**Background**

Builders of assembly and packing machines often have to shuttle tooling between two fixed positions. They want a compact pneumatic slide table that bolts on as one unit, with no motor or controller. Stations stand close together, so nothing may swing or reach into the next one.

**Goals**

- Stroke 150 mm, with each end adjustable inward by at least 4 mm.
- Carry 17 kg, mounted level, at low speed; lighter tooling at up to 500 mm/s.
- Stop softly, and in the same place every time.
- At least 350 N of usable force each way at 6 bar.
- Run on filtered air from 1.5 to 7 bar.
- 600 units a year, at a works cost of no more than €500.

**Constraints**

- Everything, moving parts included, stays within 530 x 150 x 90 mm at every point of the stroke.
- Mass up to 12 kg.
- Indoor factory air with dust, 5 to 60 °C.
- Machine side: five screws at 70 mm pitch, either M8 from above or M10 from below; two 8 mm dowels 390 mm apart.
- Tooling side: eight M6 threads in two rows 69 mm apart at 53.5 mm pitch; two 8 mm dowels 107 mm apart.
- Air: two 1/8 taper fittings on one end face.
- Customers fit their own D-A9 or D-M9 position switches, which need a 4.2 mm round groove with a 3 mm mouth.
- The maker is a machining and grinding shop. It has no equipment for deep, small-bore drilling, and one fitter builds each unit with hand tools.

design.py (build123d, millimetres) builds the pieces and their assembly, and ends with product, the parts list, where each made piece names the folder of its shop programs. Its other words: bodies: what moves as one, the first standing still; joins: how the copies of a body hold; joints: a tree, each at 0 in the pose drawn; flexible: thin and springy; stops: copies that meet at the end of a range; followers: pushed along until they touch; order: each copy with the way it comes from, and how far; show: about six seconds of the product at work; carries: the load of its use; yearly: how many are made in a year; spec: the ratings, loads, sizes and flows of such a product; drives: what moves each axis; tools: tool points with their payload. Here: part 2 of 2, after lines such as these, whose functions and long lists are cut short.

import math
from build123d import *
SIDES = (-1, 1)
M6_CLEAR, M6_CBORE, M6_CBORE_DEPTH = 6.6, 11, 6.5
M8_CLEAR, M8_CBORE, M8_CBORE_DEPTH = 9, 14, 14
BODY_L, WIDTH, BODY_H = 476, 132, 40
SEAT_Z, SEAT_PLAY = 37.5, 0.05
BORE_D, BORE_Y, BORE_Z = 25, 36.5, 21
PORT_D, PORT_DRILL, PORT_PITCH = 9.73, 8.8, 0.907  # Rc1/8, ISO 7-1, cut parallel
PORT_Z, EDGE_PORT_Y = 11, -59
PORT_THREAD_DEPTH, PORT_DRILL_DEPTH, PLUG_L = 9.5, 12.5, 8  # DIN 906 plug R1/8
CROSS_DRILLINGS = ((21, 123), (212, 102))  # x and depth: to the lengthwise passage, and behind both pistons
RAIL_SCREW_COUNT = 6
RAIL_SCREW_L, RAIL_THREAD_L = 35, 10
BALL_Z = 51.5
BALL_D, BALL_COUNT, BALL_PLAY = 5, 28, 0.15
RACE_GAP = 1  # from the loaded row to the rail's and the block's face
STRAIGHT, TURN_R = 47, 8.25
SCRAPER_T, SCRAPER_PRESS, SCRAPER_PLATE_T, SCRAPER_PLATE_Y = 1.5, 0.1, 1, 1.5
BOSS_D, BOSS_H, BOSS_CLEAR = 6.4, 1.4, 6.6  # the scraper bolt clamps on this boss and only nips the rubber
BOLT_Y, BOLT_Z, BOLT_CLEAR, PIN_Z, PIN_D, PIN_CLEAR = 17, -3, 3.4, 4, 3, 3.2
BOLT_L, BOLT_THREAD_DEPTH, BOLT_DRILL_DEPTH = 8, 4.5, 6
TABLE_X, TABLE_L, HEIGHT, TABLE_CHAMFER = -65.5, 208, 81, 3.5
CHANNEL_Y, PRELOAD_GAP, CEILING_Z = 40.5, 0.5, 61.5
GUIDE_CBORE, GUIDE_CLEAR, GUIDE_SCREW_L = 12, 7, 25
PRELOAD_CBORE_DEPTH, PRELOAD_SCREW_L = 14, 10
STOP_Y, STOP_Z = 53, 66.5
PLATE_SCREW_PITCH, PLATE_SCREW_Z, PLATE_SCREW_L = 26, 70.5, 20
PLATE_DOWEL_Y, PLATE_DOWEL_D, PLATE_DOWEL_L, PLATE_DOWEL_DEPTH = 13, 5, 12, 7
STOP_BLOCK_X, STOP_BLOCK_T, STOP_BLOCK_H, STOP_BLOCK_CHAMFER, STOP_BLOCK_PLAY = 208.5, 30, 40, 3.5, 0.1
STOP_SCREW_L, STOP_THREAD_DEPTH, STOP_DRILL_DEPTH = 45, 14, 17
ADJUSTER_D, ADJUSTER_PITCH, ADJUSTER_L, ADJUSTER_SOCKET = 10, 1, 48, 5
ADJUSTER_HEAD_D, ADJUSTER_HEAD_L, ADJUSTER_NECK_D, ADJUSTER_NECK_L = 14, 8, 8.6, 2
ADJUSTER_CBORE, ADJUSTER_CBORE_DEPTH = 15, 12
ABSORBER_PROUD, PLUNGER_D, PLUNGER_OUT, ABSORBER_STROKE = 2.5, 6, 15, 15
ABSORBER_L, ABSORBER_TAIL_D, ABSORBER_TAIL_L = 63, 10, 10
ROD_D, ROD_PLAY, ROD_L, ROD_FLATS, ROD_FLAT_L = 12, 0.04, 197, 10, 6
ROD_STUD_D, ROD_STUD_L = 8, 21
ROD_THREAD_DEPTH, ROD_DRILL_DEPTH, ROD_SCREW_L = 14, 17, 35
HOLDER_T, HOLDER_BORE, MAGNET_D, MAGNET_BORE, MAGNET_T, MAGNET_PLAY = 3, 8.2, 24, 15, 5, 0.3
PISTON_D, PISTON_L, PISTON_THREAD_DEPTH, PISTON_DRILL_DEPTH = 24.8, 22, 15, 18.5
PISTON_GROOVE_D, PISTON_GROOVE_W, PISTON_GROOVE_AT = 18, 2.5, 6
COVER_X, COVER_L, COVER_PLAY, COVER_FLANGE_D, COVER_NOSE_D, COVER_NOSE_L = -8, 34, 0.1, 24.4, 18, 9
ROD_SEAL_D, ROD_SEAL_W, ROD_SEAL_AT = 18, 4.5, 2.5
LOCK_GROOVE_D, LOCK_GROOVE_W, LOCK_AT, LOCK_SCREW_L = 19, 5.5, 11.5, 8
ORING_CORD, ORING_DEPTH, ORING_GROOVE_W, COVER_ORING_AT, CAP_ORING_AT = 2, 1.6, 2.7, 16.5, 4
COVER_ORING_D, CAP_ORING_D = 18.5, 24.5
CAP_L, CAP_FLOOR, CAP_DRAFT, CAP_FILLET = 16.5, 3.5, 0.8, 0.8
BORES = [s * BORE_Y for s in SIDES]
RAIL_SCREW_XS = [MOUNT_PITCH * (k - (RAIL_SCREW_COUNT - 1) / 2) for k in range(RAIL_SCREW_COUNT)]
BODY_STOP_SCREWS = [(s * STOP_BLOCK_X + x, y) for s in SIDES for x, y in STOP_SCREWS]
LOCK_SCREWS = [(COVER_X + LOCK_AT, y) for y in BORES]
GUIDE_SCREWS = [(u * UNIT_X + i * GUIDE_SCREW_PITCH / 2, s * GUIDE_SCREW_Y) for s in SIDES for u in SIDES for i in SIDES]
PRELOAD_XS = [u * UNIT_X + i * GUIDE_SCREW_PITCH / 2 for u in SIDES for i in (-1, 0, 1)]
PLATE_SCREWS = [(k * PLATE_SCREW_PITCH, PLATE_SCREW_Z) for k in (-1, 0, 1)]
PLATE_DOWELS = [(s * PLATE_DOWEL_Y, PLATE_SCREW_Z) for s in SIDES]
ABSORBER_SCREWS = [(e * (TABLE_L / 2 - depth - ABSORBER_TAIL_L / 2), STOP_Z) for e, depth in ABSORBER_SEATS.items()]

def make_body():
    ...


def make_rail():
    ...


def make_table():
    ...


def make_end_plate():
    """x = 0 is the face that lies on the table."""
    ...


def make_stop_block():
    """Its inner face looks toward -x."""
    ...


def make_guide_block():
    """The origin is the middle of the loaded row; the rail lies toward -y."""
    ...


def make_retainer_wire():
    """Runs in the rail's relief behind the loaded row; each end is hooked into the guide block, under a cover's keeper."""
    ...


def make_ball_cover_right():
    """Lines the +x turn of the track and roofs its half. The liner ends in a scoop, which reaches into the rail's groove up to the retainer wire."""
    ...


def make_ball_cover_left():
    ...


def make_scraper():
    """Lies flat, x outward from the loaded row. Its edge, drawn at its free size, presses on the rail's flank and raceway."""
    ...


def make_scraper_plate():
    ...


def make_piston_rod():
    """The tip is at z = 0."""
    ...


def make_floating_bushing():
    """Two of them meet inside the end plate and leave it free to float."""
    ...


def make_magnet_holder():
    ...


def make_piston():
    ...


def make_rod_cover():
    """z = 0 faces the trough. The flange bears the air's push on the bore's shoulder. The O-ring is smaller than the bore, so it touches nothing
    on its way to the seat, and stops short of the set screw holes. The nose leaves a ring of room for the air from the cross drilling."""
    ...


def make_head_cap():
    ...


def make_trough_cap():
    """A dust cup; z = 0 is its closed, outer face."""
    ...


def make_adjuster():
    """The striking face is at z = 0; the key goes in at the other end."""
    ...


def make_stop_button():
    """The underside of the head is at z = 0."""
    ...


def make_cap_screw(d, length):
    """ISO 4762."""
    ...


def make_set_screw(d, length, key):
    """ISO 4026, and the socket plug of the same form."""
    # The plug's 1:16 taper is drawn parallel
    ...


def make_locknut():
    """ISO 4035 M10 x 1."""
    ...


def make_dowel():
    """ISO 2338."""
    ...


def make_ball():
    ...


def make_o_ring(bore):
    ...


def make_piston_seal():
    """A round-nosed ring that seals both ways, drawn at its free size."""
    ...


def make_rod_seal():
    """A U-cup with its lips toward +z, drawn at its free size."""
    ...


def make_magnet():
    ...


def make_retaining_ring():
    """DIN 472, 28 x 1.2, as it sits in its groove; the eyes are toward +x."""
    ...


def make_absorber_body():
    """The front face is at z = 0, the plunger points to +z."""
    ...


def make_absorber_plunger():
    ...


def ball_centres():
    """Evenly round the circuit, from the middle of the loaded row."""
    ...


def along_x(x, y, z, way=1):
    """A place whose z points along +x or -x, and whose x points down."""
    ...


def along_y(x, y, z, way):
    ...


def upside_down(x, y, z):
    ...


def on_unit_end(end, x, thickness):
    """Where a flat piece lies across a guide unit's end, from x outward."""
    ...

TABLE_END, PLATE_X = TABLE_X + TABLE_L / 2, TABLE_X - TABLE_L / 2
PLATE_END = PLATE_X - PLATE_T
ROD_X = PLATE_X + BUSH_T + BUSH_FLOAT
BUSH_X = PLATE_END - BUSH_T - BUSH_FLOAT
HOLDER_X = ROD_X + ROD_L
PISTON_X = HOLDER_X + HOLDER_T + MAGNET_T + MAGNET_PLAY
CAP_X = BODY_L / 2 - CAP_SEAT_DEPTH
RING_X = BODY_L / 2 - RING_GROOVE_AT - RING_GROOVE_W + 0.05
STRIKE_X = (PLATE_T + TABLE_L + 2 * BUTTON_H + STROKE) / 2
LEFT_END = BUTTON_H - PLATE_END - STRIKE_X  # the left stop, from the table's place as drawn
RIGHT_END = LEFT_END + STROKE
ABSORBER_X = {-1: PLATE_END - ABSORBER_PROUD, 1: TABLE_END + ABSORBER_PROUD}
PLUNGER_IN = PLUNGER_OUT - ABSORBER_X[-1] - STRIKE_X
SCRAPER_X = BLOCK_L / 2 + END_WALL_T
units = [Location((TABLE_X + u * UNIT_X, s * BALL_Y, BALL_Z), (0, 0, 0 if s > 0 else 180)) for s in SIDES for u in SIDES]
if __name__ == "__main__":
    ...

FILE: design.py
    guide_block, wire, cover_right, cover_left = make_guide_block(), make_retainer_wire(), make_ball_cover_right(), make_ball_cover_left()
    ball, scraper, scraper_plate, scraper_bolt = make_ball(), make_scraper(), make_scraper_plate(), make_cap_screw(3, BOLT_L)
    stop_block, adjuster, locknut, button = make_stop_block(), make_adjuster(), make_locknut(), make_stop_button()
    rod, bushing, holder, magnet, piston = make_piston_rod(), make_floating_bushing(), make_magnet_holder(), make_magnet(), make_piston()
    rod_cover, head_cap, trough_cap, ring = make_rod_cover(), make_head_cap(), make_trough_cap(), make_retaining_ring()
    piston_seal, rod_seal = make_piston_seal(), make_rod_seal()
    cover_o_ring, cap_o_ring = make_o_ring(COVER_ORING_D), make_o_ring(CAP_ORING_D)
    absorber, plunger, dowel = make_absorber_body(), make_absorber_plunger(), make_dowel()
    rail_screw, stop_screw, guide_screw = make_cap_screw(8, RAIL_SCREW_L), make_cap_screw(6, STOP_SCREW_L), make_cap_screw(6, GUIDE_SCREW_L)
    plate_screw, rod_screw = make_cap_screw(6, PLATE_SCREW_L), make_cap_screw(6, ROD_SCREW_L)
    lock_screw, preload_screw, plug = make_set_screw(5, LOCK_SCREW_L, 2.5), make_set_screw(6, PRELOAD_SCREW_L, 3), make_set_screw(PORT_D, PLUG_L, 5)
    lock_reach = LOCK_GROOVE_D / 2 + LOCK_SCREW_L
    assembly = Compound(children=[
        Location() * make_body(),  # Body-1
        Location((0, 0, SEAT_Z)) * make_rail(),  # Rail-1
        *[upside_down(x, 0, M8_CBORE_DEPTH) * rail_screw for x in RAIL_SCREW_XS],  # Rail screw
        *[along_y(x, WIDTH / 2, PORT_Z, 1) * plug for x, _ in CROSS_DRILLINGS],  # Port plug
        along_x(-BODY_L / 2, EDGE_PORT_Y, PORT_Z, -1) * plug,  # Port plug-3
        *[Location((s * STOP_BLOCK_X, 0, SEAT_Z), (0, 0, 0 if s > 0 else 180)) * stop_block for s in SIDES],  # Stop block
        *[Location((x, y, SEAT_Z + STOP_BLOCK_H - M6_CBORE_DEPTH)) * stop_screw for x, y in BODY_STOP_SCREWS],  # Stop block screw
        *[along_x(e * STRIKE_X, s * STOP_Y, STOP_Z, e) * adjuster for e in SIDES for s in SIDES],  # Adjuster
        *[along_x(e * (STOP_BLOCK_X + STOP_BLOCK_T / 2), s * STOP_Y, STOP_Z, e) * locknut for e in SIDES for s in SIDES],  # Locknut
        *[along_x(COVER_X, y, BORE_Z) * rod_cover for y in BORES],  # Rod cover
        *[along_x(COVER_X + ROD_SEAL_AT, y, BORE_Z) * rod_seal for y in BORES],  # Rod seal
        *[along_x(COVER_X + COVER_ORING_AT + ORING_GROOVE_W / 2, y, BORE_Z) * cover_o_ring for y in BORES],  # Cover O-ring
        *[Location((x, y, BORE_Z + lock_reach)) * lock_screw for x, y in LOCK_SCREWS],  # Cover set screw
        *[upside_down(x, y, BORE_Z - lock_reach) * lock_screw for x, y in LOCK_SCREWS],  # Cover set screw
        *[along_x(CAP_X, y, BORE_Z) * head_cap for y in BORES],  # Head cap
        *[along_x(CAP_X + CAP_ORING_AT + ORING_GROOVE_W / 2, y, BORE_Z) * cap_o_ring for y in BORES],  # Cap O-ring
        *[along_x(-CAP_X - CAP_L, y, BORE_Z) * trough_cap for y in BORES],  # Trough cap
        *[along_x(e * RING_X, y, BORE_Z, e) * ring for e in SIDES for y in BORES],  # Retaining ring
        Location((TABLE_X, 0, 0)) * make_table(),  # Table-1
        *[unit * guide_block for unit in units],  # Guide block
        *[unit * wire for unit in units],  # Retainer wire
        *[unit * Location(centre) * ball for unit in units for centre in ball_centres()],  # Ball
        *[unit * cover_right for unit in units],  # Ball cover right
        *[unit * cover_left for unit in units],  # Ball cover left
        *[unit * on_unit_end(e, SCRAPER_X, SCRAPER_T) * scraper for unit in units for e in SIDES],  # Scraper
        *[unit * on_unit_end(e, SCRAPER_X + BOSS_H, SCRAPER_PLATE_T) * scraper_plate for unit in units for e in SIDES],  # Scraper plate
        *[unit * along_x(e * (SCRAPER_X + BOSS_H + SCRAPER_PLATE_T), BOLT_Y, BOLT_Z, e) * scraper_bolt for unit in units for e in SIDES],  # Scraper bolt
        *[Location((TABLE_X + x, y, HEIGHT - M6_CBORE_DEPTH)) * guide_screw for x, y in GUIDE_SCREWS],  # Guide screw
        *[along_y(TABLE_X + x, -CHANNEL_Y - PRELOAD_SCREW_L, BALL_Z, -1) * preload_screw for x in PRELOAD_XS],  # Preload screw
        Location((PLATE_X, 0, 0)) * make_end_plate(),  # End plate-1
        *[along_x(PLATE_X - PLATE_DOWEL_L / 2, y, z) * dowel for y, z in PLATE_DOWELS],  # Dowel
        *[along_x(PLATE_END + M6_CBORE_DEPTH, y, z, -1) * plate_screw for y, z in PLATE_SCREWS],  # Plate screw
        *[along_x(x, -STOP_Y, STOP_Z, e) * button for e, x in zip(SIDES, (PLATE_END, TABLE_END))],  # Stop button
        *[along_x(ABSORBER_X[e], STOP_Y, STOP_Z, e) * absorber for e in SIDES],  # Absorber body
        *[along_y(TABLE_X + x, STOP_Y + ABSORBER_TAIL_D / 2 + LOCK_SCREW_L, z, 1) * lock_screw for x, z in ABSORBER_SCREWS],  # Absorber set screw
        along_x(ABSORBER_X[-1] + PLUNGER_IN, STOP_Y, STOP_Z, -1) * plunger,  # Absorber plunger-1
        along_x(ABSORBER_X[1], STOP_Y, STOP_Z) * plunger,  # Absorber plunger-2
        *[along_x(x, y, BORE_Z, way) * bushing for y in BORES for x, way in ((BUSH_X, 1), (ROD_X, -1))],  # Floating bushing
        *[along_x(BUSH_X, y, BORE_Z, -1) * rod_screw for y in BORES],  # Rod screw
        *[along_x(ROD_X, y, BORE_Z) * rod for y in BORES],  # Piston rod
        *[along_x(HOLDER_X, y, BORE_Z) * holder for y in BORES],  # Magnet holder
        *[along_x(HOLDER_X + HOLDER_T, y, BORE_Z) * magnet for y in BORES],  # Ring magnet
        *[along_x(PISTON_X, y, BORE_Z) * piston for y in BORES],  # Piston
        *[along_x(PISTON_X + PISTON_GROOVE_AT + PISTON_GROOVE_W / 2, y, BORE_Z) * piston_seal for y in BORES],  # Piston seal
    ])


def copies(name, last, first=1, step=1):
    return [f"{name}-{k}" for k in range(first, last + 1, step)]


def put(names, way=None, travel=None, **more):
    return {"put": [names] if isinstance(names, str) else names, **({"from": way, "travel": travel} if way else {}), **more}


def thread(male, d, pitch, z0, z1):
    return {"male": male, "d": d, "pitch": pitch, "from": [0, 0, z0], "to": [0, 0, z1]}


UP, DOWN, LEFT, RIGHT, NEAR, FAR = [0, 0, 1], [0, 0, -1], [-1, 0, 0], [1, 0, 0], [0, -1, 0], [0, 1, 0]


def rod_unit(k):
    return {"group": f"rod unit {k}", "steps": [
        put(f"Piston rod-{k}"),
        {"group": f"rod cover {k}", "steps": [put(f"Rod cover-{k}"), put(f"Rod seal-{k}", LEFT, 15), put(f"Cover O-ring-{k}", LEFT, 25)]},
        put(f"@rod cover {k}", RIGHT, 70),
        put(f"Magnet holder-{k}", RIGHT, 25),
        put(f"Ring magnet-{k}", RIGHT, 25),
        put(f"Piston-{k}", RIGHT, 20),
        put(f"Piston seal-{k}", RIGHT, 20)]}


def guide_unit(k):
    """Units 1 and 2 are on the near side, turned half round. The wire goes in first, and keeps the loaded row in as it is slid in from the turns."""
    side = -1 if k <= 2 else 1
    balls = copies("Ball", k * BALL_COUNT, (k - 1) * BALL_COUNT + 1)
    loaded = {name: x for name, (x, y, z) in zip(balls, ball_centres()) if y < RACE_GAP}
    steps = [put(f"Guide block-{k}"), put(f"Retainer wire-{k}", UP, 20)]
    for name, x in sorted(loaded.items(), key=lambda ball: abs(ball[1])):
        steps.append(put(name, path=[[round(side * (math.copysign(STRAIGHT / 2 + BALL_D, x) - x), 1), 0, 0], [0, 0, 20]]))
    steps += [put([name for name in half if name not in loaded], UP, 20) for half in (balls[::2], balls[1::2])]
    steps += [put(f"Ball cover {hand}-{k}", UP, 25) for hand in ("left", "right")]
    for n, end in ((2 * k - 1, -side), (2 * k, side)):
        steps += [put(f"{name}-{n}", [end, 0, 0], 15) for name in ("Scraper", "Scraper plate", "Scraper bolt")]
    return {"group": f"guide unit {k}", "steps": steps}


def stop_unit(k, inward, outward):
    return {"group": f"stop {k}", "steps": [
        put(f"Stop block-{k}"), put(copies("Adjuster", 2 * k, 2 * k - 1), inward, 50), put(copies("Locknut", 2 * k, 2 * k - 1), outward, 20)]}


ANODISED, NICKEL, BLACK_STEEL = "#e4e4e0 anodised aluminium", "#c9bd9c nickel steel", "blackened steel"
ABSORBER = "hydraulic shock absorber, plain-bodied cartridge 20 mm, 15 mm stroke, spring return"
PISTON_AREA = 2 * math.pi * BORE_D ** 2 / 4
ROD_SIDE_AREA = PISTON_AREA - 2 * math.pi * ROD_D ** 2 / 4
ROD_PIECES = ("Piston rod", "Magnet holder", "Ring magnet", "Piston", "Piston seal")
MOVING = {"Table": 1, "Guide block": 4, "Retainer wire": 4, "Ball": 4 * BALL_COUNT, "Ball cover right": 4, "Ball cover left": 4, "Scraper": 8, "Scraper plate": 8, "Scraper bolt": 8,
          "Guide screw": 8, "Preload screw": 6, "End plate": 1, "Dowel": 2, "Plate screw": 3, "Stop button": 2, "Absorber body": 2, "Absorber set screw": 2,
          "Floating bushing": 4, "Rod screw": 2, "Piston rod": 2, "Magnet holder": 2, "Ring magnet": 2, "Piston": 2, "Piston seal": 2}

product = {
    "name": "Air slide table",
    "yearly": 600,
    "pieces": {
        "Body": {"folder": "body", "material": "aluminium 6063-T6", "finish": ANODISED},
        "Table": {"folder": "table", "material": "aluminium 6063-T6", "finish": ANODISED},
        "End plate": {"folder": "end_plate", "material": "aluminium 6061-T6", "finish": ANODISED},
        "Stop block": {"folder": "stop_block", "material": "aluminium 6061-T6", "finish": ANODISED,
                       "threads": [{"male": False, "d": ADJUSTER_D, "pitch": ADJUSTER_PITCH, "from": [ADJUSTER_CBORE_DEPTH - STOP_BLOCK_T / 2, s * STOP_Y, STOP_Z - SEAT_Z],
                                    "to": [STOP_BLOCK_T / 2, s * STOP_Y, STOP_Z - SEAT_Z]} for s in SIDES]},
        "Rail": {"folder": "rail", "material": "bearing steel 100Cr6", "finish": "ground steel"},
        "Guide block": {"folder": "guide_block", "material": "bearing steel 100Cr6", "finish": "ground steel"},
        "Retainer wire": {"folder": "retainer_wire", "material": "stainless spring steel 301", "finish": "stainless steel"},
        "Ball cover right": {"folder": "ball_cover_right", "material": "acetal (POM)", "finish": "black plastic"},
        "Ball cover left": {"folder": "ball_cover_left", "material": "acetal (POM)", "finish": "black plastic"},
        "Scraper": {"folder": "scraper", "material": "rubber NBR", "finish": "black rubber"},
        "Scraper plate": {"folder": "scraper_plate", "material": "steel DC01", "finish": BLACK_STEEL},
        "Piston rod": {"folder": "piston_rod", "material": "stainless steel 303", "finish": "stainless steel",
                       "threads": [thread(True, ROD_STUD_D, 1.25, ROD_L + HOLDER_T, ROD_L + ROD_STUD_L)]},
        "Floating bushing": {"folder": "floating_bushing", "material": "stainless steel 303", "finish": "stainless steel"},
        "Magnet holder": {"folder": "magnet_holder", "material": "aluminium 6061-T6", "finish": "aluminium"},
        "Piston": {"folder": "piston", "material": "aluminium 6061-T6", "finish": "aluminium", "threads": [thread(False, ROD_STUD_D, 1.25, 0, PISTON_THREAD_DEPTH)]},
        "Rod cover": {"folder": "rod_cover", "material": "aluminium 6061-T6", "finish": "anodised aluminium"},
        "Head cap": {"folder": "head_cap", "material": "PBT-GF30", "finish": "#9c9678 plastic"},
        "Trough cap": {"folder": "trough_cap", "material": "PBT-GF30", "finish": "#9c9678 plastic"},
        "Adjuster": {"folder": "adjuster", "material": "alloy steel 42CrMo4", "finish": NICKEL,
                     "threads": [thread(True, ADJUSTER_D, ADJUSTER_PITCH, ADJUSTER_HEAD_L + ADJUSTER_NECK_L, ADJUSTER_L)]},
        "Stop button": {"folder": "stop_button", "material": "stainless steel 420", "finish": "stainless steel"},
        "Absorber body": {"bought": ABSORBER, "material": "steel", "finish": BLACK_STEEL, "grams": 138},
        "Absorber plunger": {"bought": ABSORBER, "material": "steel", "finish": "chrome", "grams": 12},
        "Ball": {"bought": f"BALL {BALL_D}"},
        "Rail screw": {"bought": f"ISO4762 M8x{RAIL_SCREW_L}", "finish": NICKEL},
        "Stop block screw": {"bought": f"ISO4762 M6x{STOP_SCREW_L}", "finish": NICKEL},
        "Guide screw": {"bought": f"ISO4762 M6x{GUIDE_SCREW_L}", "finish": NICKEL},
        "Plate screw": {"bought": f"ISO4762 M6x{PLATE_SCREW_L}", "finish": NICKEL},
        "Rod screw": {"bought": f"ISO4762 M6x{ROD_SCREW_L}", "finish": NICKEL},
        "Scraper bolt": {"bought": f"ISO4762 M3x{BOLT_L}", "finish": BLACK_STEEL},
        "Cover set screw": {"bought": f"ISO4026 M5x{LOCK_SCREW_L}", "finish": BLACK_STEEL},
        "Absorber set screw": {"bought": f"ISO4026 M5x{LOCK_SCREW_L}", "finish": BLACK_STEEL},
        "Preload screw": {"bought": f"ISO4026 M6x{PRELOAD_SCREW_L}", "finish": BLACK_STEEL},
        "Locknut": {"bought": "ISO4035 M10x1", "finish": NICKEL},
        "Dowel": {"bought": f"ISO2338 {PLATE_DOWEL_D}x{PLATE_DOWEL_L}"},
        "Port plug": {"bought": "hexagon socket plug DIN 906 R1/8 with thread sealant", "material": "steel", "finish": NICKEL, "grams": 3,
                      "threads": [thread(True, PORT_D, PORT_PITCH, 0, -PLUG_L)]},
        "Retaining ring": {"bought": "internal retaining ring (circlip) DIN 472 28x1.2", "material": "spring steel", "finish": BLACK_STEEL, "grams": 2, "flexible": True},
        "Cover O-ring": {"bought": f"ORING {COVER_ORING_D}x{ORING_CORD}", "material": "rubber NBR"},
        "Cap O-ring": {"bought": f"ORING {CAP_ORING_D}x{ORING_CORD}", "material": "rubber NBR"},
        "Rod seal": {"bought": "pneumatic U-cup rod seal 12x18x4 NBR", "material": "rubber NBR", "finish": "black rubber", "grams": 0.6},
        "Piston seal": {"bought": "pneumatic piston seal 25x18x2.1 NBR", "material": "rubber NBR", "finish": "black rubber", "grams": 0.6},
        "Ring magnet": {"bought": "bonded neodymium ring magnet 24x15x5, magnetised axially", "material": "neodymium", "finish": "#3a3532 plastic", "grams": 8},
    },
    "bodies": {
        "frame": ["Body-1"],
        "table": [copy for name, count in MOVING.items() for copy in copies(name, count)],
        "left plunger": ["Absorber plunger-1"],
        "right plunger": ["Absorber plunger-2"],
    },
    "joins": [["Stop button-1", "End plate-1", "press"], ["Stop button-2", "Table-1", "press"], ["Dowel-1", "Table-1", "press"], ["Dowel-2", "Table-1", "press"],
              *[[ring, "Body-1", "snap"] for ring in copies("Retaining ring", 4)]],
    "joints": [
        {"name": "slide", "type": "slide", "on": "frame", "moves": "table", "at": [TABLE_X, 0, BALL_Z], "axis": RIGHT, "range": [LEFT_END, RIGHT_END]},
        {"name": "left absorber", "type": "slide", "on": "table", "moves": "left plunger", "at": [ABSORBER_X[-1], STOP_Y, STOP_Z], "axis": LEFT,
         "range": [PLUNGER_IN - ABSORBER_STROKE, PLUNGER_IN]},
        {"name": "right absorber", "type": "slide", "on": "table", "moves": "right plunger", "at": [ABSORBER_X[1], STOP_Y, STOP_Z], "axis": RIGHT,
         "range": [-ABSORBER_STROKE, 0]},
    ],
    # The table closes on each stop block with full thrust, so the machine that it is bolted into must guard it.
    "stops": [
        {"joint": "slide", "at": LEFT_END, "between": ["Stop button-1", "Adjuster-1"]},
        {"joint": "slide", "at": RIGHT_END, "between": ["Stop button-2", "Adjuster-3"]},
    ],
    "followers": [
        {"joint": "left absorber", "between": ["Absorber plunger-1", "Adjuster-2"], "toward": 1},
        {"joint": "right absorber", "between": ["Absorber plunger-2", "Adjuster-4"], "toward": 1},
    ],
    # Supply: air at 1.5 to 7 bar from the machine's 5/2 valve. The middle end port feeds both head chambers, the near one both rod chambers.
    # There are no electrics. Rated is the pull at 6 bar, peak the push at 7 bar, both before friction.
    "drives": [{"joint": "slide", "by": ["Body-1", "Piston-1"], "rated": round(0.6 * ROD_SIDE_AREA), "peak": round(0.7 * PISTON_AREA), "speed": 500, "brake": False}],
    "tools": [{"on": "Table-1", "at": [TABLE_X, 0, HEIGHT], "payload_kg": 17}],
    "carries": [{"on": ["Table-1"], "newtons": 167}],
    "order": [
        put("Body-1"),
        put(copies("Port plug", 2), FAR, 15),
        put("Port plug-3", LEFT, 15),
        put("Rail-1", UP, 20),
        put(copies("Rail screw", RAIL_SCREW_COUNT), DOWN, 55),
        # Seals and ball tracks go in greased.
        rod_unit(1), put("@rod unit 1", RIGHT, 410),
        rod_unit(2), put("@rod unit 2", RIGHT, 410),
        # The covers' set screws lock by standing in the groove. They are set to 0.8 N m: more would close the cover on its rod.
        put(copies("Cover set screw", 2), UP, 15),
        put(copies("Cover set screw", 4, 3), DOWN, 15),
        *[step for k in (1, 2) for step in ({"group": f"head cap {k}", "steps": [put(f"Head cap-{k}"), put(f"Cap O-ring-{k}", LEFT, 10)]}, put(f"@head cap {k}", RIGHT, 25))],
        put(copies("Retaining ring", 4, 3), RIGHT, 10),
        # The bushings go in through the troughs once the end plate is there, the inner ones with the rods pushed back.
        # The rod screws are tightened before the table covers the rods' flats.
        {"group": "end plate", "steps": [put("End plate-1"), put("Stop button-1", LEFT, 15)]},
        put("@end plate", UP, 80),
        put(copies("Floating bushing", 4, 2, 2), path=[[10, 0, 0], [0, 0, 80]], aside={copy: [30, 0, 0] for name in ROD_PIECES for copy in copies(name, 2)}),
        put(copies("Floating bushing", 4, 1, 2), path=[[-10, 0, 0], [0, 0, 80]]),
        put(copies("Rod screw", 2), LEFT, 90),
        # The carriage is fed on with its near units slack. Their preload screws are then set to 0.2 N m, and their guide screws tightened last.
        {"group": "carriage", "steps": [
            put("Table-1"),
            put("Stop button-2", RIGHT, 15),
            put(copies("Dowel", 2), LEFT, 15),
            *[step for k in (1, 2, 3, 4) for step in (guide_unit(k), put(f"@guide unit {k}", DOWN, 30))],
            put(copies("Guide screw", 8), UP, 40),
            put(copies("Preload screw", 6), NEAR, 30)]},
        put("@carriage", RIGHT, 420),
        put(copies("Plate screw", 3), LEFT, 30),
        put(["Absorber body-1", "Absorber plunger-1"], LEFT, 80),
        put(["Absorber body-2", "Absorber plunger-2"], RIGHT, 80),
        put(copies("Absorber set screw", 2), FAR, 15),
        put(copies("Trough cap", 2), LEFT, 40),
        put(copies("Retaining ring", 2), LEFT, 10),
        stop_unit(1, RIGHT, LEFT), put("@stop 1", UP, 50),
        stop_unit(2, LEFT, RIGHT), put("@stop 2", UP, 50),
        put(copies("Stop block screw", 8), UP, 60),
    ],
    "show": [{"move": {"slide": end}, "seconds": seconds} for end in (RIGHT_END, LEFT_END) * 2 for seconds in (1, 0.5)],
    "spec": {
        "size": [BODY_L, WIDTH, HEIGHT], "grams": 9350,
        "mates": [["Body-1", "G1/8"], ["Body-1", "M10"], ["Table-1", "M6"]],  # the ports take R1/8 taper fittings; G1/8 has the same thread size
        "loads": [{"on": "Table-1", "newtons": 167, "way": DOWN, "at": [TABLE_X, 0, HEIGHT]}, {"joint": "slide", "newtons": round(0.7 * PISTON_AREA)}, {"in": "Body-1", "bar": 7},
                  {"on": "Stop block-2", "newtons": 1300, "way": RIGHT, "at": [STOP_BLOCK_X, STOP_Y, STOP_Z]}],  # the absorber braking the payload against full thrust
        "flows": [
            *[{"of": "air", "bar": 7, "bore": 4, "in": [BODY_L / 2 - 2, 0, PORT_Z], "out": [CAP_X - 5, y, BORE_Z]} for y in BORES],
            *[{"of": "air", "bar": 7, "bore": 3, "in": [BODY_L / 2 - 2, EDGE_PORT_Y, PORT_Z], "out": [COVER_X + COVER_L + 2, y, BORE_Z + 9]} for y in BORES],
        ],
    },
}
